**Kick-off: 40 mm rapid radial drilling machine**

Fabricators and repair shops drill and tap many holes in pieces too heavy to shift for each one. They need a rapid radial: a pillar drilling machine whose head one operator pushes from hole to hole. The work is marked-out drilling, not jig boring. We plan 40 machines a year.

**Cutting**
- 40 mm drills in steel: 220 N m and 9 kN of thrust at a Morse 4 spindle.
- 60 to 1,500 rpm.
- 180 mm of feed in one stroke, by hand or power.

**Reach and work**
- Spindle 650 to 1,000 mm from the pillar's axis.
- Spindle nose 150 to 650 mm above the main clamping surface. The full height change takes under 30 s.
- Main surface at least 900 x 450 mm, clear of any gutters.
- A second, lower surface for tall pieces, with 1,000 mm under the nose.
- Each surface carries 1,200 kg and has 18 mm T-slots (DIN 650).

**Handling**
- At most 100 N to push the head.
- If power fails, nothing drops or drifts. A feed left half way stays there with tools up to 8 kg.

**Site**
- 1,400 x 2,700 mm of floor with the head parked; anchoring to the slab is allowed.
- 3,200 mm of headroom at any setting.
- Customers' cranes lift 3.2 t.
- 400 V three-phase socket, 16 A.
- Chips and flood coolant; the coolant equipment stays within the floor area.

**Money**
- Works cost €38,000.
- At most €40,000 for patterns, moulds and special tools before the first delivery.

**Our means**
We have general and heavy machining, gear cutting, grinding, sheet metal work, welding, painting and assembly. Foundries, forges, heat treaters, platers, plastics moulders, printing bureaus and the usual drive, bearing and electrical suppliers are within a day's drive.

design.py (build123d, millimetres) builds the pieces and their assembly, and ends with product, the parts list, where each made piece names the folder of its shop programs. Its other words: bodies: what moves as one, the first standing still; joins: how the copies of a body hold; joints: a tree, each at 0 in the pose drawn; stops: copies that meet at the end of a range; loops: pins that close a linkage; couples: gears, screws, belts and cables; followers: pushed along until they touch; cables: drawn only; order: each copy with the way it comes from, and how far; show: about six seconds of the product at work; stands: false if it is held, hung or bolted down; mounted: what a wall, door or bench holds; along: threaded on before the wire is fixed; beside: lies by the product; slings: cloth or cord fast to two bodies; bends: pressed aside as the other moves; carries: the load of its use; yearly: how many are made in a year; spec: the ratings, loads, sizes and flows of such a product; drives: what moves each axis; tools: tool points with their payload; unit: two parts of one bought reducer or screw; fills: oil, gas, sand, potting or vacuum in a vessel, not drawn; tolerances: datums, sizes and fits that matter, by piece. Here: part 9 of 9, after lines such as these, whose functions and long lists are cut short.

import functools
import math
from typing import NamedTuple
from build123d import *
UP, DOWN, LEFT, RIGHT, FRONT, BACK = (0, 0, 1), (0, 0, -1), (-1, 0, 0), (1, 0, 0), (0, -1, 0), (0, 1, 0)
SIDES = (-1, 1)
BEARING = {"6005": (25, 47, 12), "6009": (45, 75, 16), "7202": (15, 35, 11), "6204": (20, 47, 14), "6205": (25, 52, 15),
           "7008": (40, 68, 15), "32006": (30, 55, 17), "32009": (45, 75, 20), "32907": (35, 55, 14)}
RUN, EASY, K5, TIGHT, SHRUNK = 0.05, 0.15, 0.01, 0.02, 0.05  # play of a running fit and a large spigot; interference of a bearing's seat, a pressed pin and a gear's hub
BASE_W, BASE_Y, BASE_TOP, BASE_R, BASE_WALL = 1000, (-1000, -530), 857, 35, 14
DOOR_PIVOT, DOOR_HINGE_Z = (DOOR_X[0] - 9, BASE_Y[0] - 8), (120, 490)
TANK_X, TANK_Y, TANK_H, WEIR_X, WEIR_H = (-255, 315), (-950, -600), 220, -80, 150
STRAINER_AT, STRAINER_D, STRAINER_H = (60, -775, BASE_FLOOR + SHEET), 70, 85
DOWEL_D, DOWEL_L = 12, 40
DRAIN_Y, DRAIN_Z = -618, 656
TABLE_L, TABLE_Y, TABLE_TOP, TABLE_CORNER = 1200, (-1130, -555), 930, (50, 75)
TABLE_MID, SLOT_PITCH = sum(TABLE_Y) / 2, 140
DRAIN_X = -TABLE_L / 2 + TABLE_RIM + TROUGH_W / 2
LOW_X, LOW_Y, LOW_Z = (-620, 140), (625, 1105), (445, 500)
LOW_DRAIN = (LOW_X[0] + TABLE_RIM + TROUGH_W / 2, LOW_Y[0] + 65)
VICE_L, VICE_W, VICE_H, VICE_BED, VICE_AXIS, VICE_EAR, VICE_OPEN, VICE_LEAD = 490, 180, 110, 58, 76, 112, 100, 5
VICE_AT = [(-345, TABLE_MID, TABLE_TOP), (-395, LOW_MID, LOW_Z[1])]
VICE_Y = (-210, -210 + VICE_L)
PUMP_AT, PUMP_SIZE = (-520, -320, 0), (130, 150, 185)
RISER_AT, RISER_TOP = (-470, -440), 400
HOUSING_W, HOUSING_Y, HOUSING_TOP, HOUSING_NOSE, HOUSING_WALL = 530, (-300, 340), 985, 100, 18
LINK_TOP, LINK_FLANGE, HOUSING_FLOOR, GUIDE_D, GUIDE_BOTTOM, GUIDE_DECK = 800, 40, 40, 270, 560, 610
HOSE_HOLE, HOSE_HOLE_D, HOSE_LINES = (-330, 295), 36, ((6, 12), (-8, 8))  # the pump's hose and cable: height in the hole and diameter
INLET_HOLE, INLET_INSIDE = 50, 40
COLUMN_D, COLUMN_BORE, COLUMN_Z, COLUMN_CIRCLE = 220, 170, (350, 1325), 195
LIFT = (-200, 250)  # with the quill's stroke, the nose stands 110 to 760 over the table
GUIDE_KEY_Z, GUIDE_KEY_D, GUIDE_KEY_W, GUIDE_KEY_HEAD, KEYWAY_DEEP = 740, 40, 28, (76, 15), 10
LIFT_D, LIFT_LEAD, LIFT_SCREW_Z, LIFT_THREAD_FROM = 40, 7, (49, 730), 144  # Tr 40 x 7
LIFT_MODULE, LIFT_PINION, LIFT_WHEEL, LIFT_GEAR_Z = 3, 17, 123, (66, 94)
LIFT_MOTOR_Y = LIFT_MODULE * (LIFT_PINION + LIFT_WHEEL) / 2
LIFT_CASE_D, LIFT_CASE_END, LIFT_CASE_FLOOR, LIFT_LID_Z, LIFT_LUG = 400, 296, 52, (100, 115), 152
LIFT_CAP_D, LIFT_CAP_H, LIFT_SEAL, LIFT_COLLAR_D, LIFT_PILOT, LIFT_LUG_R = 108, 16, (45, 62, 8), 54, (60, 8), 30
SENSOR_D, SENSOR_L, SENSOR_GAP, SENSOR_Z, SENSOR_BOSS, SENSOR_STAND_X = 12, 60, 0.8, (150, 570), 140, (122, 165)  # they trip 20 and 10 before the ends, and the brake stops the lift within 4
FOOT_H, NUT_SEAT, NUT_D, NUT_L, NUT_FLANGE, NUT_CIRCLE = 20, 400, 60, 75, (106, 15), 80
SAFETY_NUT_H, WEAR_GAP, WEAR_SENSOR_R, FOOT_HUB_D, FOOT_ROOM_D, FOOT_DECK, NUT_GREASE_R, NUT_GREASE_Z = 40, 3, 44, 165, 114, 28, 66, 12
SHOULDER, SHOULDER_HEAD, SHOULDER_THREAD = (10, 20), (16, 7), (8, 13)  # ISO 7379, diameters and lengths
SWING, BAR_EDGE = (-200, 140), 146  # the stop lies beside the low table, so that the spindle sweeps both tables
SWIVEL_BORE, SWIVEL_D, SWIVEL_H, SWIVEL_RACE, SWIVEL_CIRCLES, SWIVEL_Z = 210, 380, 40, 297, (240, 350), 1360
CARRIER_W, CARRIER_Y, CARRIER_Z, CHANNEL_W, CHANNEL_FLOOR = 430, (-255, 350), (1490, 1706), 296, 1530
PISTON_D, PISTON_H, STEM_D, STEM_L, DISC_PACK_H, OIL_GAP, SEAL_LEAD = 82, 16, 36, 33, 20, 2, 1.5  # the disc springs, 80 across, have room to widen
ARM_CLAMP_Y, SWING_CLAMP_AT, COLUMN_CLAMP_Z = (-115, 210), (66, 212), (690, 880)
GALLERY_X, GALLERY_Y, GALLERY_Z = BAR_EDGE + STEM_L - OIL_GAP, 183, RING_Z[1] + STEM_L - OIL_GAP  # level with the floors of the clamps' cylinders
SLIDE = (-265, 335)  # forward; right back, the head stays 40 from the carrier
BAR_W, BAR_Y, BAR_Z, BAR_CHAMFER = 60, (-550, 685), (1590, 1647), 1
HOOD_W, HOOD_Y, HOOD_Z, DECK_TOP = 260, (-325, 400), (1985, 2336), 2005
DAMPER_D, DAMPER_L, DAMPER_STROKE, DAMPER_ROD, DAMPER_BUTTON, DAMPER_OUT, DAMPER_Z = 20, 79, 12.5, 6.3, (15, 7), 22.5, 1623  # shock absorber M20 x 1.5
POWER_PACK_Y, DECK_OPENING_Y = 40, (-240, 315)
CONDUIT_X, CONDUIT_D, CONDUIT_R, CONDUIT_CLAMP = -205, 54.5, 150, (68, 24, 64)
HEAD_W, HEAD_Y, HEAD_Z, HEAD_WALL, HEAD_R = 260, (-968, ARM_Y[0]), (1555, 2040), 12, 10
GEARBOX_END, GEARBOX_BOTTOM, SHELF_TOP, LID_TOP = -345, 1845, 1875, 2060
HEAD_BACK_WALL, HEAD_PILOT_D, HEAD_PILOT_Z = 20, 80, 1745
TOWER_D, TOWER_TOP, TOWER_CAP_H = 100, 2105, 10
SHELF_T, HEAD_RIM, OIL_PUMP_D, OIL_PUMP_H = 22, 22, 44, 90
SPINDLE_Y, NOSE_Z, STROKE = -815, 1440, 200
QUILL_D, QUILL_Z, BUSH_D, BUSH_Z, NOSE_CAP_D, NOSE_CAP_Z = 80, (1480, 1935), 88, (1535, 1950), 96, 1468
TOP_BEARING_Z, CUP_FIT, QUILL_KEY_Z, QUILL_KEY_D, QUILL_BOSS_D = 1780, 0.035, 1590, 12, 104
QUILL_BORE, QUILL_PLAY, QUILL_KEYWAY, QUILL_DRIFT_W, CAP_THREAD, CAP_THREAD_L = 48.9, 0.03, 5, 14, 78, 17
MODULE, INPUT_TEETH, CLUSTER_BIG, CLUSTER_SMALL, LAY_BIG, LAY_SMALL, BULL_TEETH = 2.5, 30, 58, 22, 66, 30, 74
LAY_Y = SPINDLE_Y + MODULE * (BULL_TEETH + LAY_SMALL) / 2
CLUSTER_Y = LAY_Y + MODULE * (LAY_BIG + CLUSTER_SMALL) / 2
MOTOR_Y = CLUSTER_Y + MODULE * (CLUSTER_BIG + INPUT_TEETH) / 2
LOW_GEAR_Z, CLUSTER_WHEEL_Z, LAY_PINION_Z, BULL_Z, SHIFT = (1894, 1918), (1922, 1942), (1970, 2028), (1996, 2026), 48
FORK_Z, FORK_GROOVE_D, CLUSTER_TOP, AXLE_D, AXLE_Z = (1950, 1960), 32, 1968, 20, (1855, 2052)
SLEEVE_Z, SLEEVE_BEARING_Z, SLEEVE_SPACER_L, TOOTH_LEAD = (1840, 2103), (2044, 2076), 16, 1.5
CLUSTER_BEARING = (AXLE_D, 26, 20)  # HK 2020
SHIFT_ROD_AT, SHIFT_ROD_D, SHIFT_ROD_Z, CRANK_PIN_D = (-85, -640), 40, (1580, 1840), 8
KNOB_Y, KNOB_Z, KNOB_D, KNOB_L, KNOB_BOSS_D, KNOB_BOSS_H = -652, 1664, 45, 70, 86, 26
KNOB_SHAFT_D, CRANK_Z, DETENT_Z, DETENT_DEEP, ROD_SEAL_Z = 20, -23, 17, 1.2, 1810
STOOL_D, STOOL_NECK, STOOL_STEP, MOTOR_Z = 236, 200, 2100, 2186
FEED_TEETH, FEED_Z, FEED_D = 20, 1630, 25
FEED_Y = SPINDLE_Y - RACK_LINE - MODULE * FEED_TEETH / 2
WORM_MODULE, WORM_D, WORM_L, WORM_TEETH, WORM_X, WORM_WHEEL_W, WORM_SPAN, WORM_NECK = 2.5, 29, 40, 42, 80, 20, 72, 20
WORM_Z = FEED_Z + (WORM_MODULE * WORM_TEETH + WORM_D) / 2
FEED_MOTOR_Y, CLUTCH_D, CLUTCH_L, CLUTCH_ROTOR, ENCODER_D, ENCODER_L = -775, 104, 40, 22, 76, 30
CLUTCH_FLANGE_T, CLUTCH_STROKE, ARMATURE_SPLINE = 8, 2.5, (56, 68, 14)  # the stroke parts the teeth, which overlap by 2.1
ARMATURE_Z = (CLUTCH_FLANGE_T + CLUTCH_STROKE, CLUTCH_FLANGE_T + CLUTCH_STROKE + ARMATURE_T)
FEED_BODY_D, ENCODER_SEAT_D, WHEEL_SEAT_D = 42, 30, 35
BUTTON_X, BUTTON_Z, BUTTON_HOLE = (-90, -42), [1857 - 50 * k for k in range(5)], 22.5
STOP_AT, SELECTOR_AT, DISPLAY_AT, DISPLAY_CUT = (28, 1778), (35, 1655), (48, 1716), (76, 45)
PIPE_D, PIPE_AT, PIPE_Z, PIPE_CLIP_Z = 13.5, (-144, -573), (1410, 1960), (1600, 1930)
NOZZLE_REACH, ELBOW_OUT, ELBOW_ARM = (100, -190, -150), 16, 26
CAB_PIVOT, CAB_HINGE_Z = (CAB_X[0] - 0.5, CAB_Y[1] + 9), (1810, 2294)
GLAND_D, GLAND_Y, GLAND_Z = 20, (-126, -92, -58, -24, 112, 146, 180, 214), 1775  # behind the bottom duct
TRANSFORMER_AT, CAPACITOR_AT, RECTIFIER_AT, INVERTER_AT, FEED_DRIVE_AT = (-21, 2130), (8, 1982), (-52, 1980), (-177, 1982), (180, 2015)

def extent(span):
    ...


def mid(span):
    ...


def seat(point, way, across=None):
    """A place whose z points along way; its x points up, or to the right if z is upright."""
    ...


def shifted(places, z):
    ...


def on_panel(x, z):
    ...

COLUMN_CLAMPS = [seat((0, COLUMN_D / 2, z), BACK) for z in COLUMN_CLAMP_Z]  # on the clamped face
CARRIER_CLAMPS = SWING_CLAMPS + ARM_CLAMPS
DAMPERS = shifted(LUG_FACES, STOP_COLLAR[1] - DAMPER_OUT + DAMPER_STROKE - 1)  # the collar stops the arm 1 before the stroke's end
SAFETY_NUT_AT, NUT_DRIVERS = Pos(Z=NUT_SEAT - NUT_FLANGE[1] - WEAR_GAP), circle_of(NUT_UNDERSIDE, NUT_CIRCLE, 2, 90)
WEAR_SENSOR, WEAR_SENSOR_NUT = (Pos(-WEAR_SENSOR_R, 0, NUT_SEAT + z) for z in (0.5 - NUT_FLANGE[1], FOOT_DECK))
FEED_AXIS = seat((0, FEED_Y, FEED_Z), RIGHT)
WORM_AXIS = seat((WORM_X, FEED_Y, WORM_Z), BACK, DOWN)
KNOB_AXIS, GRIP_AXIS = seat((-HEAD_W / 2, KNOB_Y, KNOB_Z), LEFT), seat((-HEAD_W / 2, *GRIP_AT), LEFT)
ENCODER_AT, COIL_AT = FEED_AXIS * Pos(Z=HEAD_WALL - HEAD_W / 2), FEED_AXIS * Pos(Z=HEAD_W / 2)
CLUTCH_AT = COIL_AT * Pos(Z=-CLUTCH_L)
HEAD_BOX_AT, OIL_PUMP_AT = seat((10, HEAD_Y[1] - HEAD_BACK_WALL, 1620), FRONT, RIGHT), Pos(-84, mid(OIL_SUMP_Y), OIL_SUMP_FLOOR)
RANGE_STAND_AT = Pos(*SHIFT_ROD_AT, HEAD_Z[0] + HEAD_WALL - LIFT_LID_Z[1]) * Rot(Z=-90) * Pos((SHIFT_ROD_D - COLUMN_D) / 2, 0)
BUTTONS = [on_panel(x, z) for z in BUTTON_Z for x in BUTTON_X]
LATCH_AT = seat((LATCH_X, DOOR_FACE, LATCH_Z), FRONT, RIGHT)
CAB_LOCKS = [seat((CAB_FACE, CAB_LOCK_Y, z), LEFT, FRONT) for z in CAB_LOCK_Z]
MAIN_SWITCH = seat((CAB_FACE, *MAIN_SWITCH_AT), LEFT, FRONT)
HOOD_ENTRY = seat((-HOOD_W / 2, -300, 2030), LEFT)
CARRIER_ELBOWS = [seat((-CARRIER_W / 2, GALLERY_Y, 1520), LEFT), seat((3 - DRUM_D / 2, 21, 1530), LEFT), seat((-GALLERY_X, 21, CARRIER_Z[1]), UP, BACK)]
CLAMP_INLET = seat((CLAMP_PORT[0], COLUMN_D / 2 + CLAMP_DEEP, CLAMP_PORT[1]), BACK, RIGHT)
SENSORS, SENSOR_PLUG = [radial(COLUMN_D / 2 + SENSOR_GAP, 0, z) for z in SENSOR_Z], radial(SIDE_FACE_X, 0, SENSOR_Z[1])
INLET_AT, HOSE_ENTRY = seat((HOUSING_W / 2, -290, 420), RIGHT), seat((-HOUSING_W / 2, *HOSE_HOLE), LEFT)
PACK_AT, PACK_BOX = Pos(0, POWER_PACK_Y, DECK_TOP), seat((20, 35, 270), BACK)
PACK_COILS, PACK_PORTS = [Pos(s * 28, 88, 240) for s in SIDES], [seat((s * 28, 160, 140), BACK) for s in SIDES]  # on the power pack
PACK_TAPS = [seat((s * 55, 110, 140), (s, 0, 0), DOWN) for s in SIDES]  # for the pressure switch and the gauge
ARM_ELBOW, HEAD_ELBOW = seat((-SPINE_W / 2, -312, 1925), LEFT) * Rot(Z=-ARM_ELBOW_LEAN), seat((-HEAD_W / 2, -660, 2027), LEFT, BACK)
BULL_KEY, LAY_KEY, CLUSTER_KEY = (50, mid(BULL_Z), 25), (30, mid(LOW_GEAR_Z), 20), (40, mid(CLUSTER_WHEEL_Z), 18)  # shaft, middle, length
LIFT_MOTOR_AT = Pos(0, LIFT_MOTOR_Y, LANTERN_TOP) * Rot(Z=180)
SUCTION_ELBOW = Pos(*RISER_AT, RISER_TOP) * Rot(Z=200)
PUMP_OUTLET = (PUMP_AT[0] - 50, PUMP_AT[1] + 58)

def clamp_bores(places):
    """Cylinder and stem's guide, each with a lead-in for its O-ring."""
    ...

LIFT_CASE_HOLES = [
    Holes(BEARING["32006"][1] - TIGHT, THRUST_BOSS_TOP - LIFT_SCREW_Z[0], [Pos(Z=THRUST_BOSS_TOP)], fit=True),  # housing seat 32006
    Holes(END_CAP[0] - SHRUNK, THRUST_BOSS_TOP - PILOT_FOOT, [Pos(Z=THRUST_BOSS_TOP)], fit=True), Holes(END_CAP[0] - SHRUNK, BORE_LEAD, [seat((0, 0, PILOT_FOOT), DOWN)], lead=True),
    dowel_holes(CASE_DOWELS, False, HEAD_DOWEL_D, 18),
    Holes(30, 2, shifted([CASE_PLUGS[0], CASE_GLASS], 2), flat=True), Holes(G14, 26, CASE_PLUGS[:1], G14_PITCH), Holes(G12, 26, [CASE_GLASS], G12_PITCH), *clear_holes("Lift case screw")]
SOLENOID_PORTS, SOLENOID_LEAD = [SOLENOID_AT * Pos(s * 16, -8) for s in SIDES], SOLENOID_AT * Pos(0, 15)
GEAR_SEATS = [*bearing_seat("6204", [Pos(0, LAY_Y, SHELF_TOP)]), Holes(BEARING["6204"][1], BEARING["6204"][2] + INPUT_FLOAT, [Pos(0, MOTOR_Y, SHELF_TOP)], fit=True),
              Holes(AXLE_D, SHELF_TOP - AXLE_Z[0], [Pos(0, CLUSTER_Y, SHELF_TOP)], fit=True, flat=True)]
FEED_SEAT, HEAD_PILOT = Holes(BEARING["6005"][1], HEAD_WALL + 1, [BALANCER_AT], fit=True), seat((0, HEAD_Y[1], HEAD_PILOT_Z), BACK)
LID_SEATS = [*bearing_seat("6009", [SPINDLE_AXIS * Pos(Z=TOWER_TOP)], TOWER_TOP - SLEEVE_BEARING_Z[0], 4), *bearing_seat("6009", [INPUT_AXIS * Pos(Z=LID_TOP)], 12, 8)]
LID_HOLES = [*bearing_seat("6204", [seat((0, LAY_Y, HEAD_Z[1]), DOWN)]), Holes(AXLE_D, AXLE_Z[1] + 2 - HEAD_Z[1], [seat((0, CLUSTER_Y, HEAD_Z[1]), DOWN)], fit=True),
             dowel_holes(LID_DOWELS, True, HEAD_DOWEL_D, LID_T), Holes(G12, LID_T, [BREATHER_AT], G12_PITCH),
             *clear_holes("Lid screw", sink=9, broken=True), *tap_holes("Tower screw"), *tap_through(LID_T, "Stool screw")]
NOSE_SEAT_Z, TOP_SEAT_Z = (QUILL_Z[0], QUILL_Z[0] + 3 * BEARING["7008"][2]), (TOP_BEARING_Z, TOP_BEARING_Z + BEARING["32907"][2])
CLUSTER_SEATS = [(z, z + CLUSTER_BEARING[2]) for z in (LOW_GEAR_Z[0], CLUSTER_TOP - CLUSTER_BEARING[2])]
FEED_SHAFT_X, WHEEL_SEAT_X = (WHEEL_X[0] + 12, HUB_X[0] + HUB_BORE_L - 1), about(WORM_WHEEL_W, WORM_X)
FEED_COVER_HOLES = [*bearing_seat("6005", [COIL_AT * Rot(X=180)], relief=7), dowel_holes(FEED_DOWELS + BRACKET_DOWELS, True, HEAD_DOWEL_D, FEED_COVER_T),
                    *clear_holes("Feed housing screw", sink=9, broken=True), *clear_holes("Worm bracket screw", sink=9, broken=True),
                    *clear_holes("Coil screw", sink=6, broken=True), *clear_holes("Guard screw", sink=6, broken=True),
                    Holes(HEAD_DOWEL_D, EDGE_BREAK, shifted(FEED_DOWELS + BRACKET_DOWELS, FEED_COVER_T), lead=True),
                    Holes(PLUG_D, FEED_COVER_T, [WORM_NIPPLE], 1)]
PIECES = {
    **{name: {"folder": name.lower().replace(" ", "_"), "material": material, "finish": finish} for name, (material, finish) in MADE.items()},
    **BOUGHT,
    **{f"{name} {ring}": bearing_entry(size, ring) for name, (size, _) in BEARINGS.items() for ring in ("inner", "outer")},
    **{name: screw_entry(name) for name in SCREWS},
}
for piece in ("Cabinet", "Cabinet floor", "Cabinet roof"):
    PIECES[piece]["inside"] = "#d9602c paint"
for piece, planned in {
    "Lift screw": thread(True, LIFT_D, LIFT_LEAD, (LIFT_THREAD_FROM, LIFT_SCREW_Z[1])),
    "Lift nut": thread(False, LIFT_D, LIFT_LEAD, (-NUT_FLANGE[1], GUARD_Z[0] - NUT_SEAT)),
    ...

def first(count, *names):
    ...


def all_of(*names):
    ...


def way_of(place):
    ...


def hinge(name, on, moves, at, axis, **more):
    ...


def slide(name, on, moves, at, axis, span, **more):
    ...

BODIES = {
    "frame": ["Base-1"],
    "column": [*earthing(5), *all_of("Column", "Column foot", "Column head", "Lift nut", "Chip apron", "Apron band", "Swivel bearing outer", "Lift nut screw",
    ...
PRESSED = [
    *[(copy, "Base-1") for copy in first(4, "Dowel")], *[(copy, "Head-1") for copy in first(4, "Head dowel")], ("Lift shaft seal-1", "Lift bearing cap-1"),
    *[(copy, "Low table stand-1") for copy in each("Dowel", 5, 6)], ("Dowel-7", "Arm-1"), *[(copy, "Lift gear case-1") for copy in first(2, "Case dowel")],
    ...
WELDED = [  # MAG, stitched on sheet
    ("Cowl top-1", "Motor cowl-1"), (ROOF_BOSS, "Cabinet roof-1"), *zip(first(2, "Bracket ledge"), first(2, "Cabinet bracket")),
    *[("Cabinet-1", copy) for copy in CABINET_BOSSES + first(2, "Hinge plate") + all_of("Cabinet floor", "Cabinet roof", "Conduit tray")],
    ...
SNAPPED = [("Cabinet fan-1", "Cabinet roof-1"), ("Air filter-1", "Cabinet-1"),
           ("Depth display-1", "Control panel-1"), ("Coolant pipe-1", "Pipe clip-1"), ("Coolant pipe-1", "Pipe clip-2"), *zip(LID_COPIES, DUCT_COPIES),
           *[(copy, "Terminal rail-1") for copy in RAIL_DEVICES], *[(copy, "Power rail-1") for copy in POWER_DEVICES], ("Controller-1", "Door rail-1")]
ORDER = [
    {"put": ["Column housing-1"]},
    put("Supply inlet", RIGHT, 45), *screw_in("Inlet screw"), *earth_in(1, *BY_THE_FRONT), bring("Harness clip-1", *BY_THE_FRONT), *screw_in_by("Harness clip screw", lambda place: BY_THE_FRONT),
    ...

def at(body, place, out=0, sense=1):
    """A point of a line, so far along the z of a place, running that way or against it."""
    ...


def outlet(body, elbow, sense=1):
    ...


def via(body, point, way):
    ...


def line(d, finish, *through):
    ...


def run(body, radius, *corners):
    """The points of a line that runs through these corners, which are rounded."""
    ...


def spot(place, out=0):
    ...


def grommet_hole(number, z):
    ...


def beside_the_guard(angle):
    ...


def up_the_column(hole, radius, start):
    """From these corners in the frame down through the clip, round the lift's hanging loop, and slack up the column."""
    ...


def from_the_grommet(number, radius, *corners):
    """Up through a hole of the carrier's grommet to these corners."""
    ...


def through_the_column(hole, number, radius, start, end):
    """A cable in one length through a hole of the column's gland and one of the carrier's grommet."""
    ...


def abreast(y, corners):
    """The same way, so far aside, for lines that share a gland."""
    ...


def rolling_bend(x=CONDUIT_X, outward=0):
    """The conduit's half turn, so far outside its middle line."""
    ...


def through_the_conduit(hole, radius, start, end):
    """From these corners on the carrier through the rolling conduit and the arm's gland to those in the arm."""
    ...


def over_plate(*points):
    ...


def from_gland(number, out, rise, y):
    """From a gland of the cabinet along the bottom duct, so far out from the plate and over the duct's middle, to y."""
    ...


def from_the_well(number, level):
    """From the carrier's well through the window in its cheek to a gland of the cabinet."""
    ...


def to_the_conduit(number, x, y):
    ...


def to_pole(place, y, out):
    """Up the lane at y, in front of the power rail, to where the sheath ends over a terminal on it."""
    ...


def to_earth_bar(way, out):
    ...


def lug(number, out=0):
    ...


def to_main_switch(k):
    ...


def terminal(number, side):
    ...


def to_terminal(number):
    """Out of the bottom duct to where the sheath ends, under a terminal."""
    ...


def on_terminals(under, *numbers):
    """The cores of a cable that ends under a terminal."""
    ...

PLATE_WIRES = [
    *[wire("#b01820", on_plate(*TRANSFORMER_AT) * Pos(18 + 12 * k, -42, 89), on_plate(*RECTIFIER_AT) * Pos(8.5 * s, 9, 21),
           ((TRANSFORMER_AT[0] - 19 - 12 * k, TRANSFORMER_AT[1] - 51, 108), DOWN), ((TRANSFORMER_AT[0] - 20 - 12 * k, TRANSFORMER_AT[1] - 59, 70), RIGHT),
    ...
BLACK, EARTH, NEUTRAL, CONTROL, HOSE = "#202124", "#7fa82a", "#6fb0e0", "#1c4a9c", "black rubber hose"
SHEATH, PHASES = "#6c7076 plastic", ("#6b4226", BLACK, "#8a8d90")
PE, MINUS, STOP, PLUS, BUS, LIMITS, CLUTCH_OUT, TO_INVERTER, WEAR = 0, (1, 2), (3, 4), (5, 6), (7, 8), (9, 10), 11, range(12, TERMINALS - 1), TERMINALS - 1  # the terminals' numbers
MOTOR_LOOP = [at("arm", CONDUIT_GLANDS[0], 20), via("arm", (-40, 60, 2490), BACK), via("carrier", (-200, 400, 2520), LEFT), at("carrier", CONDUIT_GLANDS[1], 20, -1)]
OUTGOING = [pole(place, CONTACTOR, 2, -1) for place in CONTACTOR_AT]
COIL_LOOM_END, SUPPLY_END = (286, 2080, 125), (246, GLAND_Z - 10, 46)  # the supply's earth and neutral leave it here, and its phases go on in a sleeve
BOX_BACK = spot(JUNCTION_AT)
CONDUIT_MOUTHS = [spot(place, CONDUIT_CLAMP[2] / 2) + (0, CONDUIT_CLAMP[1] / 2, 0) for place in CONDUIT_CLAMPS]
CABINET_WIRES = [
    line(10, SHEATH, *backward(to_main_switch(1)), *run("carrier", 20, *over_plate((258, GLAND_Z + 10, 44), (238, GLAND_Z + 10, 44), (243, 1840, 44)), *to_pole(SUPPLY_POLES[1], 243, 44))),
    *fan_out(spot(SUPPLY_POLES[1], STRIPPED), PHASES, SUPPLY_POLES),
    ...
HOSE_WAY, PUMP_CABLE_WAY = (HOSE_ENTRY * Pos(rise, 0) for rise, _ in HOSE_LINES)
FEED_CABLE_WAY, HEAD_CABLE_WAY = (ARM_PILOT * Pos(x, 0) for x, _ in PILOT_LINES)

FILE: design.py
COLUMN_LINES = [
    line(4, f"{EARTH} plastic", *run("frame", 12, spot(INLET_AT * Pos(-16, 0), -INLET_INSIDE), spot(INLET_AT * Pos(-16, 0), -INLET_INSIDE - 16), lug(0, 25), lug(0))),
    line(4, f"{EARTH} plastic", *run("column", 12, lug(4), lug(4, 14), lug(4, 14) - (0, 0, 200), grommet_hole(8, COLUMN_Z[1] - 240), grommet_hole(8, COLUMN_Z[1] - 200)),
         *from_the_grommet(8, 20, *abreast(4, [*from_the_well(2, 1562), *from_gland(2, 38, -15, 170)[1:]]), *over_plate((170, 1815, 38)), *to_earth_bar(3, 38))),
    through_the_column(0, 0, 40, [spot(INLET_AT, -INLET_INSIDE), spot(INLET_AT, -120), (145, -290, 550)],
                       [*from_the_well(0, 1523), *from_gland(0, 46, -10, SUPPLY_END[0])[1:]]),
    line(13, SHEATH, via("carrier", *over_plate(SUPPLY_END), BACK), *to_main_switch(0)),
    through_the_column(2, 7, 30, [(-100, LIFT_MOTOR_Y - 53, 350), (-100, 125, 350), (-170, 60, 350), (-170, -200, 160), (238, -200, 160), (238, -200, 575)],
                       [*from_the_well(1, 1503), *from_gland(1, 20, -12, 244)[1:], *to_pole(OUTGOING[1], 244, 20)]),
    through_the_column(3, 6, 30, [(PUMP_AT[0] + PUMP_SIZE[0] / 2, HOSE_HOLE[0], 150), (-310, HOSE_HOLE[0], 150), spot(PUMP_CABLE_WAY, 45), spot(PUMP_CABLE_WAY, -65), (-60, -470, 625)],
                       [*abreast(-2, [*from_the_well(2, 1513), *from_gland(2, 28, -12, 248)[1:]]), *to_pole(OUTGOING[4], 246, 28)]),
    through_the_column(6, 1, 20, [spot(SENSORS[0], SENSOR_L), spot(SENSORS[0], SENSOR_L + 45), (214, -215, 200), (214, -215, 495)],
                       [*from_the_well(3, 1538), *over_plate((GLAND_Y[3], GLAND_Z, 36)), *to_terminal(LIMITS[1])]),
    through_the_column(1, 2, 20, [spot(SENSORS[1], SENSOR_L), spot(SENSORS[1], SENSOR_L + 45), (222, -180, 515)],
                       abreast(4, [*from_the_well(3, 1546), *over_plate((GLAND_Y[3], GLAND_Z, 24))]) + to_terminal(LIMITS[0])),
    line(5, SHEATH, at("column", WEAR_SENSOR, SENSOR_L), *beside_the_guard(180),
         *from_the_grommet(5, 20, *abreast(-4, [*from_the_well(3, 1554), *over_plate((GLAND_Y[3], GLAND_Z, 30))]), *to_terminal(WEAR))),
    *[end for sensor in (*LIMITS, WEAR) for end in on_terminals(sensor, MINUS[1], PLUS[1], sensor)],
]


def hose_to_the_arm(number, conduit_hole, radius, level, y, end):
    """From the carrier's grommet out of its rear window and through the rolling conduit."""
    climb = [(-110, y, level), (-160, y, level + 30), (-160, y, 1680), (-140, y, 1730), (-140, y, 1750)]
    return [*from_the_grommet(number, radius, *climb), *through_the_conduit(conduit_hole, radius, [climb[-1], (-140, y, 1780), (-140, y + 30, 1830)], end)[1:]]


def to_pack(place, out, x):
    """Up through the deck at x, to a place on the power pack."""
    end = PACK_AT * place
    return [(x, spot(end, out).Y, DECK_TOP + 20), spot(end, out), end.position]


def from_head_box(x, y, out):
    """Out of the face of the head's junction box."""
    return [spot(HEAD_BOX_AT * Pos(x, y), 36 + z) for z in (0, out)]


ARM_LINES = [  # the oil runs in thermoplastic hose DN 4, good for a bend of 35, but for the coolant hose's first length
    line(12, "#9a9a96 plastic hose", via("frame", (*PUMP_OUTLET, PUMP_SIZE[2] + 106), UP), via("frame", (PUMP_OUTLET[0] + 60, PUMP_OUTLET[1] - 10, 335), RIGHT),
         *up_the_column(4, 100, [spot(HOSE_WAY, 10), spot(HOSE_WAY, -115), (-30, -470, 600)]),
         *hose_to_the_arm(4, 1, 100, 1505, 226, [(-62, 270, 1966), (50, 0, 1900), spot(SOLENOID_PORTS[0], -150), spot(SOLENOID_PORTS[0], -28)])),
    line(12, HOSE, *run("arm", 80, spot(SOLENOID_PORTS[1], -28), spot(SOLENOID_PORTS[1], -120), spot(ARM_ELBOW, -120), spot(ARM_ELBOW, -10))),
    line(8, HOSE, *up_the_column(5, 80, [outlet("frame", CLAMP_INLET)[1], (170, spot(CLAMP_INLET, ELBOW_OUT).Y, CLAMP_INLET.position.Z), (170, 205, 530)]),
         *hose_to_the_arm(3, 2, 80, 1523, 250, to_pack(PACK_PORTS[1], 127, 0))),
    line(8, HOSE, *through_the_conduit(6, 80, [outlet("carrier", CARRIER_ELBOWS[2])[1], (-GALLERY_X, 335, CARRIER_Z[1] + ELBOW_OUT)], to_pack(PACK_PORTS[0], 103, -18))),
    line(8, SHEATH, *through_the_conduit(5, 25, [*reversed(to_pole(OUTGOING[3], 234, 28)), *from_gland(6, 28, 11, 234)[:0:-1], *to_the_conduit(6, -184, 285)], to_pack(PACK_BOX, 228, 5))),
    line(8, SHEATH, *through_the_conduit(3, 25, [*reversed(to_terminal(3)), *from_gland(5, 40, 3, terminal(3, -1).position.Y)[:0:-1], *to_the_conduit(5, -174, 298)],
                                       [(35, 327, 2310), (-85, 200, 2310), BOX_BACK + (45, 0, 10), BOX_BACK + (0, 0, 10)])),
    line(10, SHEATH, *through_the_conduit(4, 30, [*over_plate((151, FEED_DRIVE_AT[1] - 42, 30)), *from_gland(7, 30, 0.5, 151)[:0:-1], *to_the_conduit(7, -194, 270)],
                                        [(65, 200, 1800), spot(FEED_CABLE_WAY, -150), spot(FEED_CABLE_WAY, 45), (WORM_X, -630, 1790), (WORM_X, -630, WORM_Z + 30)])),
    line(12, SHEATH, *through_the_conduit(0, 36, [to_terminal(6)[-1], *from_gland(4, 29, 6, terminal(6, -1).position.Y)[:0:-1], *to_the_conduit(4, -160, 312)],
                                        [(45, 200, 1830), spot(HEAD_CABLE_WAY, -150), spot(HEAD_CABLE_WAY, 120), *from_head_box(-18, 30, 64)[::-1]])),
    *on_terminals(3, PE, MINUS[0], PLUS[0], *BUS), *on_terminals(6, PE, MINUS[1], *STOP, CLUTCH_OUT, PLUS[1], *BUS),  # the cores of the hood's and the head's cable
]

TO_THE_HEAD = [via("arm", spot(HOOD_ENTRY, 3), LEFT), via("arm", (-146, -350, 2030), FRONT), outlet("arm", HEAD_ELBOW, -1)]
HOOD_LINES = [  # from the junction box
    *[line(5, SHEATH, *run("arm", 15, BOX_BACK + (0, 8, -6 * k), BOX_BACK + (25 + 8 * k, 8, -6 * k), (-105 + 8 * k, 128, 2275 - 6 * k), spot(PACK_AT * coil, 30 - 6 * k), spot(PACK_AT * coil)))
      for k, coil in enumerate(reversed(PACK_COILS))],
    line(5, SHEATH, *run("arm", 20, BOX_BACK + (0, 0, -8), BOX_BACK + (60, 0, -8), (-30, DECK_OPENING_Y[0], 2050), (-30, DECK_OPENING_Y[0], 1930), spot(SOLENOID_LEAD, -60), spot(SOLENOID_LEAD))),
    line(5, SHEATH, *run("arm", 15, BOX_BACK + (0, 8, -14), BOX_BACK + (14, 8, -14), *[spot(PACK_AT * PACK_TAPS[0], 48 + out) for out in (16, 0)])),
    line(10, "black rubber conduit", via("arm", spot(HOOD_ENTRY, -12), LEFT), *TO_THE_HEAD),
    line(4, f"{EARTH} plastic", *run("arm", 15, BOX_BACK, BOX_BACK + (150, 0, 0), lug(1, 45), lug(1))),
]

PANEL_BACKS = [*shifted([*BUTTONS[8::-2], *BUTTONS[1::2], on_panel(*SELECTOR_AT)], -52), on_panel(*DISPLAY_AT) * Pos(-20, 0, -32)]
PUMP_TOP = spot(OIL_PUMP_AT, OIL_PUMP_H)
HEAD_LINES = [
    line(10, SHEATH, *run("arm", 30, *from_head_box(-34, 10, 90), (-75, -745, 1720), (-75, -850, BUTTON_Z[2] - 10), spot(BUTTONS[4] * Pos(9, 8), -85), spot(BUTTONS[4] * Pos(9, 8), -52))),
    *[line(4, SHEATH, *run("arm", 12, *[spot(a * Pos(3, -10), z) for z in (0, -14)], *[spot(b * Pos(-3, -15), z) for z in (-14, 0)])) for a, b in zip(PANEL_BACKS, PANEL_BACKS[1:])],
    line(6, SHEATH, *run("arm", 20, *from_head_box(-34, 28, 90), (-62, -745, 1745), (-62, -885, STOP_AT[1]), *[spot(on_panel(*STOP_AT), z) for z in (-86, -52)])),  # the emergency stop's two channels
    *[line(2.5, f"{CONTROL} plastic", *run("arm", 15, *from_head_box(3 * s - 10, -8, 69), (3 * s, LAY_Y, HEAD_Z[0] + 30))) for s in SIDES],  # the lamp's leads
    *[line(2.5, f"{CONTROL} plastic", *run("arm", 20, *from_head_box(30 + 2 * s, -4, 110), end + (0, 70, 0), end)) for s in SIDES for end in [spot(COIL_AT * Pos(2 * s, -CLUTCH_D / 2), -16)]],  # the clutch's
    line(5, SHEATH, *run("arm", 15, *from_head_box(-34, -20, 125), *[spot(RANGE_STAND_AT * SENSORS[0], SENSOR_L + out) for out in (25, 0)])),
    line(6, SHEATH, *run("arm", 20, *from_head_box(-24, -4, 110), *[spot(ENCODER_AT * Pos(0, -ENCODER_D / 2 - out), ENCODER_L / 2) for out in (70, 0)])),
    line(5, SHEATH, *run("arm", 20, BOX_BACK + (0, -12, 0), BOX_BACK + (45, -12, 0), spot(HOOD_ENTRY, -45), spot(HOOD_ENTRY, -12)), *TO_THE_HEAD,
         *run("arm", 15, spot(HEAD_ELBOW, ELBOW_OUT - 8), spot(HEAD_ELBOW, -38), PUMP_TOP + (-16, 20, 45), PUMP_TOP + (-8, 0, 20), PUMP_TOP + (-8, 0, 0))),
]


def gauged(d, at, size, position=0, ra=0.8):
    """A round of diameter d whose axis passes this point."""
    return {"at": list(at), "d": d, "size": size, "ra": ra, **({"position": position} if position else {})}


def gauged_bores(holes, size, position=0, ra=1.6):
    """The bored fits among these holes; dowel holes are reamed at assembly."""
    return [gauged(like.d, spot(place, max(6, like.deep / 5) - like.deep), size, position, ra) for like in holes if like.fit and like.d > DOWEL_D for place in like.places]


def held(at, by=0.1):
    """A plane face that keeps its place within so much each way."""
    return {"at": list(at), "place": by}


def drawing(datums, *features):
    return {"general": "ISO 2768-mK", "datums": [list(point) for point in datums], "features": list(features)}


def shaft_drawing(shoulder, *seats):
    """shoulder: the diameter and the z of the face that locates it. seats: the diameter, a z and the size of each; the first is the datum."""
    return drawing([(shoulder[0] / 2, 0, shoulder[1]), (0, seats[0][0] / 2, seats[0][1])],
                   *[gauged(d, (0, 0, z), size, 0.02 * bool(k), 0.4) for k, (d, z, size) in enumerate(seats)])


def wheel_drawing(hole, zs):
    """A gear that is shrunk on."""
    return drawing([(-hole / 2 - 4, 0, 0), (-hole / 2, 0, extent(zs) / 2)], gauged(hole, (0, 0, extent(zs) / 2), "H6"))


JOURNAL_Z = SHELF_TOP - BEARING["6204"][2] / 2
TOLERANCES = {  # the fits' play and interference are in the drawn sizes
    "Head": drawing([((HEAD_W - HEAD_RIM) / 2, LAY_Y, HEAD_Z[1]), (0, SPINDLE_Y + BUSH_D / 2, HEAD_Z[0] + 10), (0, HEAD_Y[1], HEAD_PILOT_Z - HEAD_PILOT_D)],
                    gauged(BUSH_D, (0, SPINDLE_Y, HEAD_Z[0] + 10), "JS7"), *gauged_bores(GEAR_SEATS, "H7", 0.05), *gauged_bores([FEED_SEAT], "H7", 0.08), held((22, LAY_Y, SHELF_TOP - BEARING["6204"][2])),
                    gauged(SHIFT_ROD_D, (*SHIFT_ROD_AT, ROD_SEAL_Z), "H8", 0.1), gauged(HEAD_PILOT_D, spot(HEAD_PILOT, -HEAD_BACK_WALL / 2), "H7", 0.05, 1.6)),
    "Head lid": drawing([((HEAD_W - HEAD_RIM) / 2, LAY_Y, HEAD_Z[1]), (0, SPINDLE_Y + BEARING["6009"][1] / 2, SLEEVE_BEARING_Z[1])], *gauged_bores(LID_SEATS + LID_HOLES, "H7", 0.05),
                        held((22, LAY_Y, HEAD_Z[1] + BEARING["6204"][2]))),
    "Feed housing": drawing([(HEAD_W / 2, FEED_Y, FEED_Z + CLUTCH_D / 2 + 4)], *gauged_bores(FEED_COVER_HOLES, "H7", 0.08)),
    "Column housing": drawing([(0, BASE_Y[1], LINK_TOP - 20), (0, -COLUMN_D / 2, COLUMN_CLAMP_Z[1])],
                              gauged(COLUMN_D, (0, 0, GUIDE_KEY_Z + 60), "H6", ra=0.4), *gauged_bores(clamp_bores(COLUMN_CLAMPS), "H8", ra=0.8),
                              gauged(LIFT_PILOT[0], (0, 0, HOUSING_FLOOR - LIFT_PILOT[1] / 2), "H7", 0.1, 1.6)),
    "Lift gear case": drawing([(LIFT_CASE_D / 4, 0, HOUSING_FLOOR), ((LIFT_PILOT[0] - RUN) / 2, 0, HOUSING_FLOOR - LIFT_PILOT[1] / 2)],
                              gauged(LIFT_PILOT[0] - RUN, (0, 0, HOUSING_FLOOR - LIFT_PILOT[1] / 2), "js7", ra=1.6), *gauged_bores(LIFT_CASE_HOLES, "JS7", 0.08)),
    "Carrier": drawing([(SWIVEL_BORE / 2 + 4, 0, SWIVEL_Z + SWIVEL_H), ((SWIVEL_BORE - RUN) / 2, 0, SWIVEL_Z + SWIVEL_H - 2)], *gauged_bores(clamp_bores(CARRIER_CLAMPS), "H8", ra=0.8)),
    "Column": shaft_drawing((COLUMN_BORE + 8, COLUMN_Z[1]), (COLUMN_D - RUN, mid(COLUMN_Z), "h6")),
    "Quill bush": drawing([(TOWER_D / 2 - 3, 0, HEAD_Z[0]), (0, QUILL_D / 2, mid(BUSH_Z))],
                          gauged(QUILL_D, (0, 0, mid(BUSH_Z)), "H6", ra=0.4), gauged(BUSH_D - RUN, (0, 0, mid(BUSH_Z)), "js7", 0.05, 1.6)),
    "Quill": shaft_drawing((BEARING["7008"][1] - 4, NOSE_SEAT_Z[1]), (QUILL_D - QUILL_PLAY, mid(QUILL_Z), "js5"),
                           (BEARING["7008"][1] - K5, mid(NOSE_SEAT_Z), "JS5"), (BEARING["32907"][1] - CUP_FIT, mid(TOP_SEAT_Z), "JS6")),
    "Spindle": shaft_drawing((44, QUILL_Z[0]), (40 + K5, mid(NOSE_SEAT_Z), "js5"), (BEARING["32907"][0] + K5, mid(TOP_SEAT_Z), "js5")),
    "Drive sleeve": shaft_drawing((50, SLEEVE_BEARING_Z[0]), (45 + K5, mid(SLEEVE_BEARING_Z), "js5"), (BULL_KEY[0] + SHRUNK, BULL_KEY[1], "js5")),
    "Lay shaft": shaft_drawing((23, SHELF_TOP), (20 + K5, JOURNAL_Z, "js5"), (20 + K5, HEAD_Z[1] + 6, "js5"), (LAY_KEY[0] + SHRUNK, LAY_KEY[1], "js5")),
    "Cluster hub": shaft_drawing((44, CLUSTER_WHEEL_Z[0]), (CLUSTER_KEY[0] + SHRUNK, CLUSTER_KEY[1], "js5"), *[(CLUSTER_BEARING[1] - TIGHT, mid(zs), "JS6") for zs in CLUSTER_SEATS]),
    "Cluster axle": shaft_drawing((0, AXLE_Z[0]), (AXLE_D - K5, mid(AXLE_Z), "js5"), (AXLE_D + 2 * TIGHT, JOURNAL_Z, "js5")),
    "Bull gear": wheel_drawing(BULL_KEY[0], BULL_Z), "Lay wheel": wheel_drawing(LAY_KEY[0], LOW_GEAR_Z), "Cluster wheel": wheel_drawing(CLUSTER_KEY[0], CLUSTER_WHEEL_Z),
    "Input shaft": shaft_drawing((23, SHELF_TOP), (20 + K5, JOURNAL_Z, "js5"), (45 + K5, LID_TOP, "js5")),
    "Feed shaft": shaft_drawing((WHEEL_SEAT_D + 4, WHEEL_SEAT_X[0]), (WHEEL_SEAT_D - RUN, WORM_X, "js6"), *[(FEED_D + K5, s * HEAD_W / 2 + 6, "js5") for s in SIDES]),
    "together": [["Base", "Table"], ["Low table stand", "Low table"], ["Base", "Column housing"], ["Head", "Head lid"], ["Head", "Feed housing"],
                 ["Lift gear case", "Lift case lid"], ["Feed housing", "Worm bracket"], ["Arm", "Head"]],
}
TOLERANCES["Lay shaft"]["features"].append(held((11.5, 0, HEAD_Z[1] - 0.5)))  # with the floors of its seats, this keeps 0.2 of end play or more

product = {
    "name": "Rapid radial drilling machine 40",
    "yearly": 40,
    "pieces": PIECES,
    "bodies": BODIES,
    "joins": [*[[a, b, "press"] for a, b in PRESSED], *[[a, b, "weld"] for a, b in WELDED], *[[a, b, "snap"] for a, b in SNAPPED],
              ["Chart plate-1", "Base door-1", "glue"], ["Name plate-1", "Head-1", "glue"], ["Quill bush-1", "Head-1", "glue"],
              ["Screw guard-1", "Lift nut-1", "glue"], ["Door seal-1", "Cabinet door-1", "glue"], *[[copy, "Cabinet door-1", "glue"] for copy in first(2, "Cable clamp")],
              ["Gear oil pipe-1", "Gear oil pump-1", "crimp"],
              ["Coolant tank-1", "Base-1", "rests"], ["Suction strainer-1", "Coolant tank-1", "rests"],
              ["Drain sieve-1", "Table-1", "rests"], ["Drain sieve-2", "Low table-1", "rests"]],
    "joints": [
        slide("lift", "frame", "column", (0, 0, HOUSING_TOP), UP, LIFT),
        slide("nut wear", "column", "safety nut", SAFETY_NUT_AT.position, UP, (WEAR_GAP + NUT_FLANGE[1] - SHOULDER[1], WEAR_GAP), holds_by=["Safety nut-1", "Lift screw-1"]),
        hinge("swing", "column", "carrier", (0, 0, SWIVEL_Z + SWIVEL_H / 2), UP, range=list(SWING), holds_by=["Clamp piston-3", "Column head-1"]),
        slide("reach", "carrier", "arm", (0, 0, mid(BAR_Z)), FRONT, SLIDE, holds_by=["Clamp piston-5", "Guide bar-2"]),
        *[slide(name, "carrier", name, place.position, [-v for v in way_of(place)], (0, DAMPER_STROKE)) for name, place in zip(("front damper", "rear damper"), DAMPERS)],
        slide("quill", "arm", "quill", (0, SPINDLE_Y, FEED_Z), DOWN, (0, STROKE)),
        hinge("spindle", "quill", "spindle", (0, SPINDLE_Y, QUILL_Z[0]), DOWN),
        hinge("drive sleeve", "arm", "drive sleeve", (0, SPINDLE_Y, LID_TOP), DOWN),
        hinge("lay shaft", "arm", "lay shaft", (0, LAY_Y, SHELF_TOP), DOWN),
        hinge("range", "arm", "range knob", KNOB_AXIS.position, RIGHT, range=[0, 180], holds_by=["Detent plunger-1", "Shift crank-1"]),
        slide("shift", "arm", "shifter", (*SHIFT_ROD_AT, SHIFT_ROD_Z[1]), UP, (0, SHIFT)),
        hinge("cluster", "shifter", "cluster", (0, CLUSTER_Y, mid(FORK_Z)), DOWN),
        hinge("input shaft", "arm", "input shaft", (0, MOTOR_Y, LID_TOP), DOWN),
        hinge("spindle motor", "arm", "spindle motor", (0, MOTOR_Y, MOTOR_Z), DOWN),
        hinge("feed shaft", "arm", "feed shaft", FEED_AXIS.position, RIGHT),
        hinge("worm wheel", "arm", "worm wheel", spot(FEED_AXIS, WORM_X), RIGHT),

        slide("clutch", "worm wheel", "armature", spot(CLUTCH_AT, mid(ARMATURE_Z)), LEFT, (0, CLUTCH_STROKE), holds_by=["Clutch armature-1", "Armature carrier-1"]),
        hinge("feed worm", "arm", "feed worm", WORM_AXIS.position, BACK),
        hinge("lift screw", "frame", "lift screw", (0, 0, LIFT_LID_Z[0]), UP),
        hinge("lift motor", "frame", "lift motor", LIFT_MOTOR_AT.position, UP),
        hinge("base door", "frame", "base door", (*DOOR_PIVOT, DOOR_HINGE_Z[0]), DOWN, range=[0, 149], after={"latch": 90}, lifts_off=True),
        hinge("latch", "base door", "latch", LATCH_AT.position, FRONT, range=[0, 90], holds_by=["Latch knob-1", "Latch housing-1"]),
        hinge("cabinet door", "carrier", "cabinet door", (*CAB_PIVOT, CAB_HINGE_Z[0]), DOWN, range=[0, 220], after={"lower lock": 90, "upper lock": 90}, lifts_off=True),
        hinge("lower lock", "cabinet door", "lower lock", CAB_LOCKS[0].position, LEFT, range=[0, 90], holds_by=["Lock insert-1", "Lock housing-1"]),
        hinge("upper lock", "cabinet door", "upper lock", CAB_LOCKS[1].position, LEFT, range=[0, 90], holds_by=["Lock insert-2", "Lock housing-2"]),
        hinge("main switch", "cabinet door", "main switch", MAIN_SWITCH.position, LEFT, range=[0, 90], holds_by=["Main switch handle-1", "Main switch front-1"]),
        slide("stop button", "arm", "stop button", on_panel(*STOP_AT).position, BACK, (0, 5), holds_by=["Emergency stop button-1", "Switch bezel-12"]),
        hinge("coolant cock", "arm", "cock handle", (*PIPE_AT, PIPE_Z[0] - 15), LEFT, range=[0, 90], holds_by=["Cock handle-1", "Coolant cock-1"]),
        slide("vice jaw", "frame", "vice jaw", (*VICE_AT[0][:2], TABLE_TOP + VICE_BED), BACK, (-70, VICE_OPEN), holds_by=["Vice jaw-1", "Vice body-1"]),  # held by its self-locking screw
        hinge("vice spindle", "frame", "vice spindle", (VICE_AT[0][0], TABLE_MID + VICE_Y[0], TABLE_TOP + VICE_AXIS), BACK),
    ],
    "stops": [
        *[{"joint": "lift", "at": end, "between": ["Column-1", "Guide key-1"]} for end in LIFT],
        *[{"joint": "swing", "at": end, "between": [buffer, "Stop dog-1"]} for end, buffer in zip(SWING, first(2, "Swing buffer"))],
        *[{"joint": "reach", "at": end, "between": [f"Arm stop-{k}", f"Stop collar-{k}"]} for k, end in enumerate(SLIDE, 1)],
        {"joint": "quill", "at": 0, "between": ["Nose cap-1", "Quill bush-1"]}, {"joint": "quill", "at": STROKE, "between": ["Quill-1", "Quill key-1"]},
    ],
    # Pushed at 0.3 m/s the arm carries 23 J; a shock absorber takes them over the last 11.5 with about 2.5 kN
    "followers": [{"joint": name, "between": [f"Shock absorber rod-{k}", f"Arm stop-{k}"], "toward": -1} for k, name in enumerate(("front damper", "rear damper"), 1)],
    "loops": [{"between": ["shifter", "range knob"], "type": "slot", "at": [SHIFT_ROD_AT[0] - 10, KNOB_Y, KNOB_Z - SHIFT / 2], "axis": list(RIGHT), "along": list(BACK)}],
    "couples": [
        {"follows": "lift screw", "drive": "lift", "ratio": -360 / LIFT_LEAD, "between": ["Lift screw-1", "Lift nut-1"]},
        {"follows": "lift screw", "drive": "lift", "ratio": -360 / LIFT_LEAD, "between": ["Lift screw-1", "Safety nut-1"]},  # it runs along without load
        {"follows": "lift motor", "drive": "lift screw", "ratio": -LIFT_WHEEL / LIFT_PINION, "between": ["Lift pinion-1", "Lift wheel-1"]},
        {"follows": "feed shaft", "drive": "quill", "ratio": -360 / (math.pi * MODULE * FEED_TEETH), "between": ["Feed shaft-1", "Quill-1"]},
        {"follows": "worm wheel", "drive": "feed shaft", "ratio": 1, "between": ["Clutch armature-1", "Feed clutch-1"]},  # in power feed; for the levers the clutch opens
        {"follows": "feed worm", "drive": "worm wheel", "ratio": WORM_TEETH, "between": ["Feed worm-1", "Worm wheel-1"]},
        {"follows": "drive sleeve", "drive": "spindle", "ratio": 1, "between": ["Drive sleeve-1", "Spindle-1"]},
        {"follows": "lay shaft", "drive": "drive sleeve", "ratio": -BULL_TEETH / LAY_SMALL, "between": ["Lay shaft-1", "Bull gear-1"]},
        # The low range; in the high one the cluster wheel drives the lay shaft's pinion, 58 to 30
        {"follows": "cluster", "drive": "lay shaft", "ratio": -LAY_BIG / CLUSTER_SMALL, "between": ["Cluster hub-1", "Lay wheel-1"]},
        {"follows": "input shaft", "drive": "cluster", "ratio": -CLUSTER_BIG / INPUT_TEETH, "between": ["Input shaft-1", "Cluster wheel-1"]},
        {"follows": "spindle motor", "drive": "input shaft", "ratio": 1, "between": ["Spindle motor shaft-1", "Motor coupling-1"]},
        {"follows": "vice spindle", "drive": "vice jaw", "ratio": 360 / VICE_LEAD, "between": ["Vice spindle-1", "Vice jaw-1"], "unit": True},
    ],
    "slings": [["Column bellows-1", "frame", "column"]],  # a fabric concertina that folds between the two, and never carries or stops the column
    "bends": [["Chip apron-1", "Column housing-1"]],  # no spring leaf: it hangs limp, and drapes over the housing as the column sinks
    # Supply: 400 V, 3 phases and neutral, 16 A, from the inlet up the column (5 x 2.5) through the main switch to four breakers; before work in housing or column the plug is pulled.
    # The lines hang slack in the column and take the swing, 170 degrees each way from its middle: the cables, rated for torsion, over their free metre, the hoses in two loose turns.
    # Each is drawn in on the old one, from the carrier's window down to the column's gland.
    # Breaker 1, 13 A: contactor 1, inverter (9.5 A) with its braking resistor, grey conduit, spindle motor; from one phase to the neutral, 230 V 2 A: cabinet fan, feed drive,
    # rolling conduit (hybrid cable, power and encoder), feed motor.
    # Breaker 2, 2.7 A: the interlocked reversing contactor, down the column (4 x 1.5) to the lift motor and, from its terminals, its brake;
    # its two limit sensors come up to the terminals, each on the output that opens at its limit, and so does the lift nut's wear sensor, which bars both directions.
    # Breaker 3, 1.4 A: contactor 2, rolling conduit (4 x 1), power pack (1.1 A); contactor 3, down the column (4 x 1), coolant pump (0.3 A).
    # Breaker 4, 0.7 A: transformer.
    # 24 V 6 A, rectified: terminals, safety relay, and by the door's first loom (12 x 1) the controller, which reads the limit sensors, works inverter and clutch relay,
    # and gives the feed drive its speed and depth over the field bus; its second loom (8 x 1) joins it to the safety relay and feeds each contactor's coil.
    # Rolling conduit (8 x 1, with the field bus) to the head's junction box, and from it to panel, display, clutch, depth encoder, range sensor and lamp;
    # rolling conduit (5 x 0.75, with the field bus) to the hood's junction box, and from it to the two clamp valves, the pressure switch, the coolant valve,
    # the gear oil pump and the spindle motor's fan. The lift runs only while the pressure switch tells that its clamps are off, the spindle only with the gear oil pump.
    # The emergency stop has two opening contacts, one on plus and one on minus, each with a core of its own to the safety relay. Its instant contacts take the torque off the feed drive
    # and have the inverter brake the spindle; after 1.5 s its delayed ones take the torque off the inverter and drop all contactors, and without oil the springs apply all clamps.
    # It is reset by the panel's start button, and only while the mirror contacts of all contactors, in series, tell that none has stuck.
    # Earth: from the inlet to the housing, the column head and the plate's earth bar, and from that to cabinet, door, drives, motors and arm, each conductor on a screw of its own.
    # Heat in the cabinet: inverter 130 W, feed drive 25, transformer 25, the rest 25; the fan's 55 m3/h and the walls take 260 W at 10 K over the room.
    "cables": [
        line(25, "#cbc9ba plastic conduit", *MOTOR_LOOP),
        line(CONDUIT_D, "#cbc9ba plastic conduit", via("carrier", CONDUIT_MOUTHS[0], FRONT), *rolling_bend(), via("arm", CONDUIT_MOUTHS[1], BACK)),
        line(11, "black rubber", via("arm", (-53, -305, 2365), LEFT), via("arm", (-140, -260, 2352), BACK), via("arm", (-148, -150, 2320), DOWN)),
        line(12, HOSE, outlet("arm", ARM_ELBOW), via("arm", (-130, -331, 1977), (-0.8, -0.2, 0.6)), via("arm", (-164, -420, 2052), FRONT),
             via("arm", (*PIPE_AT, PIPE_Z[1]), DOWN)),
        line(8, HOSE, outlet("carrier", CARRIER_ELBOWS[0]), via("carrier", (-248, 105, 1584), FRONT), outlet("carrier", CARRIER_ELBOWS[1], -1)),
        line(25, "#8a7358 plastic hose", via("frame", (DRAIN_X, DRAIN_Y, BASE_TOP - 40), DOWN), via("frame", (DRAIN_X - 5, DRAIN_Y, DRAIN_Z + 55), DOWN),
             via("frame", (-BASE_W / 2, DRAIN_Y, DRAIN_Z), RIGHT), via("frame", (TANK_X[0] + 16, TANK_Y[1] - 60, TANK_H + 70), DOWN),
             via("frame", (TANK_X[0] + 15, TANK_Y[1] - 60, TANK_H), DOWN)),
        line(22, "#3c4038 plastic hose", via("frame", (*LOW_DRAIN, LOW_Z[0] - 40), DOWN), via("frame", (-500, 600, 322), (0.7, -0.7, -0.2)), via("frame", (-390, 480, 240), (0.5, -0.5, -0.7))),
        line(18, HOSE, at("frame", SUCTION_ELBOW * seat((0, 0, 0), BACK), 45), via("frame", (RISER_AT[0] + 30, BASE_Y[1] - 7, RISER_TOP), FRONT),
             via("frame", (-200, mid(TANK_Y), RISER_TOP - 30), RIGHT), at("frame", Pos(*STRAINER_AT), STRAINER_H, -1)),
        *PLATE_WIRES, *CABINET_WIRES, *COLUMN_LINES, *ARM_LINES, *HOOD_LINES, *HEAD_LINES,
    ],
    "drives": [
        # 7.5 N m x 123/17 on Tr 40 x 7, which locks itself; lifting takes 5.4 N m. The safety coupling slips at 8, for a moment at each start too,
        # so that a head lowered onto the work loads the arm's rollers with 23 kN, 31 with the wheel's swing, of their 37
        {"joint": "lift", "by": all_of("Lift motor case", "Lift motor shaft"), "rated": 17000, "peak": 18500, "speed": 23, "brake": True},
        # 1.27 N m x 12 x 42 at 0.46 efficiency are 294 N m, or 11.8 kN on a pinion of 50; the drive limits its current to 11 kN
        {"joint": "quill", "by": all_of("Feed motor case", "Feed motor shaft"), "rated": 10000, "peak": 11000, "speed": 15.5, "brake": False},
        # 20 N m x 14.3 in the low range, to 310 rpm; the high range, 2.47, reaches 1800 rpm. The speed given is the highest with full torque
        {"joint": "spindle", "by": all_of("Spindle motor case", "Spindle motor shaft"), "rated": 265, "peak": 400, "speed": 600, "brake": False},
    ],
    # Estimated: at 10 kN of thrust, with the arm right out and the column right up, the swivel bearing takes 11.5 kN m and the swing clamps' 36 kN (87 of its 281 kN),
    # each front roller 10 of its 37 kN, each M12 of the column head 20 kN and each M16 of the head 8 kN, under their preload.
    # Column and castings stay under 50 MPa in tension. The frame then opens by 1.5 mm, without the give of its bearings and joints.
    "tools": [{"on": "Spindle-1", "at": [0, SPINDLE_Y, NOSE_Z], "payload_kg": 10}],
    "carries": [{"on": ["Table-1"], "newtons": 15000}, {"on": ["Low table-1"], "newtons": 15000}],
    "fills": [{"in": "Coolant tank-1", "of": "water", "litres": 28}, {"in": "Lift gear case-1", "of": "mineral oil", "litres": 2.5},
              {"in": "Head-1", "of": "mineral oil", "litres": 2.3}],
    "tolerances": TOLERANCES,
    # Machine and low table are levelled, grouted in and held down by four bonded anchors M16 each, so that the foundation closes the loop of the thrust.
    # The anchors are part of the foundation: only their holes and seats are drawn
    # Without them the machine tips at 18 degrees, and at 11 with the arm right up, out and to one side.
    # The coolant pump only stands on the floor, by its weight
    "stands": False,
    "mounted": [*first(4, "Levelling foot"), "Low table stand-1", "Coolant pump-1"],
    "beside": ["Drip bin-1"],
    "order": ORDER,
    "show": [
        {"move": {"swing": -27, "reach": -50}, "seconds": 1.2},
        {"move": {"lift": -30}, "seconds": 1},
        {"move": {"spindle": 1080, "quill": STROKE}, "seconds": 2, "steady": True},
        {"move": {"spindle": 1620, "quill": 0}, "seconds": 1, "steady": True},
        {"move": {"swing": 25, "reach": 280, "lift": 150}, "seconds": 1.5},
    ],
    "spec": {
        "grams": 2740000,
        "size": [1220, 2410, 2640], "volts": 400, "watts": 5400,
        "mates": [["Spindle-1", "MT4 socket"], ["Table-1", "T-slot 18"], ["Low table-1", "T-slot 18"], ["Column housing-1", "T-slot 18"]],
        "loads": [{"on": "Spindle-1", "newtons": 10000, "way": list(UP), "at": [0, SPINDLE_Y, NOSE_Z]}, {"joint": "spindle", "newton_metres": 250}],
        "work": [{"drive": "feed worm", "by": "motor", "out": "quill", "travel": STROKE, "newtons": 10000, "rated": 15200},
                 {"drive": "lift motor", "by": "motor", "out": "lift", "travel": extent(LIFT), "newtons": 11000, "rated": 7500},
                 {"drive": "range", "by": "hand", "out": "shift", "travel": SHIFT, "newtons": 30}],
        "flows": [
            *[{"of": "oil", "bar": 80, "in": list(spot(CLAMP_INLET, -15)), "out": list(spot(clamp * Pos(30, 0), STEM_L - 1)), "bore": 1.5} for clamp in COLUMN_CLAMPS],
            {"of": "oil", "bar": 80, "in": list(spot(CARRIER_ELBOWS[2], -15)), "out": list(spot(CARRIER_ELBOWS[1], -15)), "bore": 4},
            *[{"of": "oil", "bar": 80, "in": list(spot(CARRIER_ELBOWS[0], -15)), "out": list(spot(clamp * Pos(30, 0), STEM_L - 1)), "bore": 1.5} for clamp in CARRIER_CLAMPS[::2]],
            {"of": "water", "bar": 2, "in": [*PIPE_AT, PIPE_Z[1] - 3], "out": [*PIPE_AT, PIPE_Z[0] - 40], "open": {"coolant cock": 0}, "shut": {"coolant cock": 90}, "bore": 4}],
    },
}
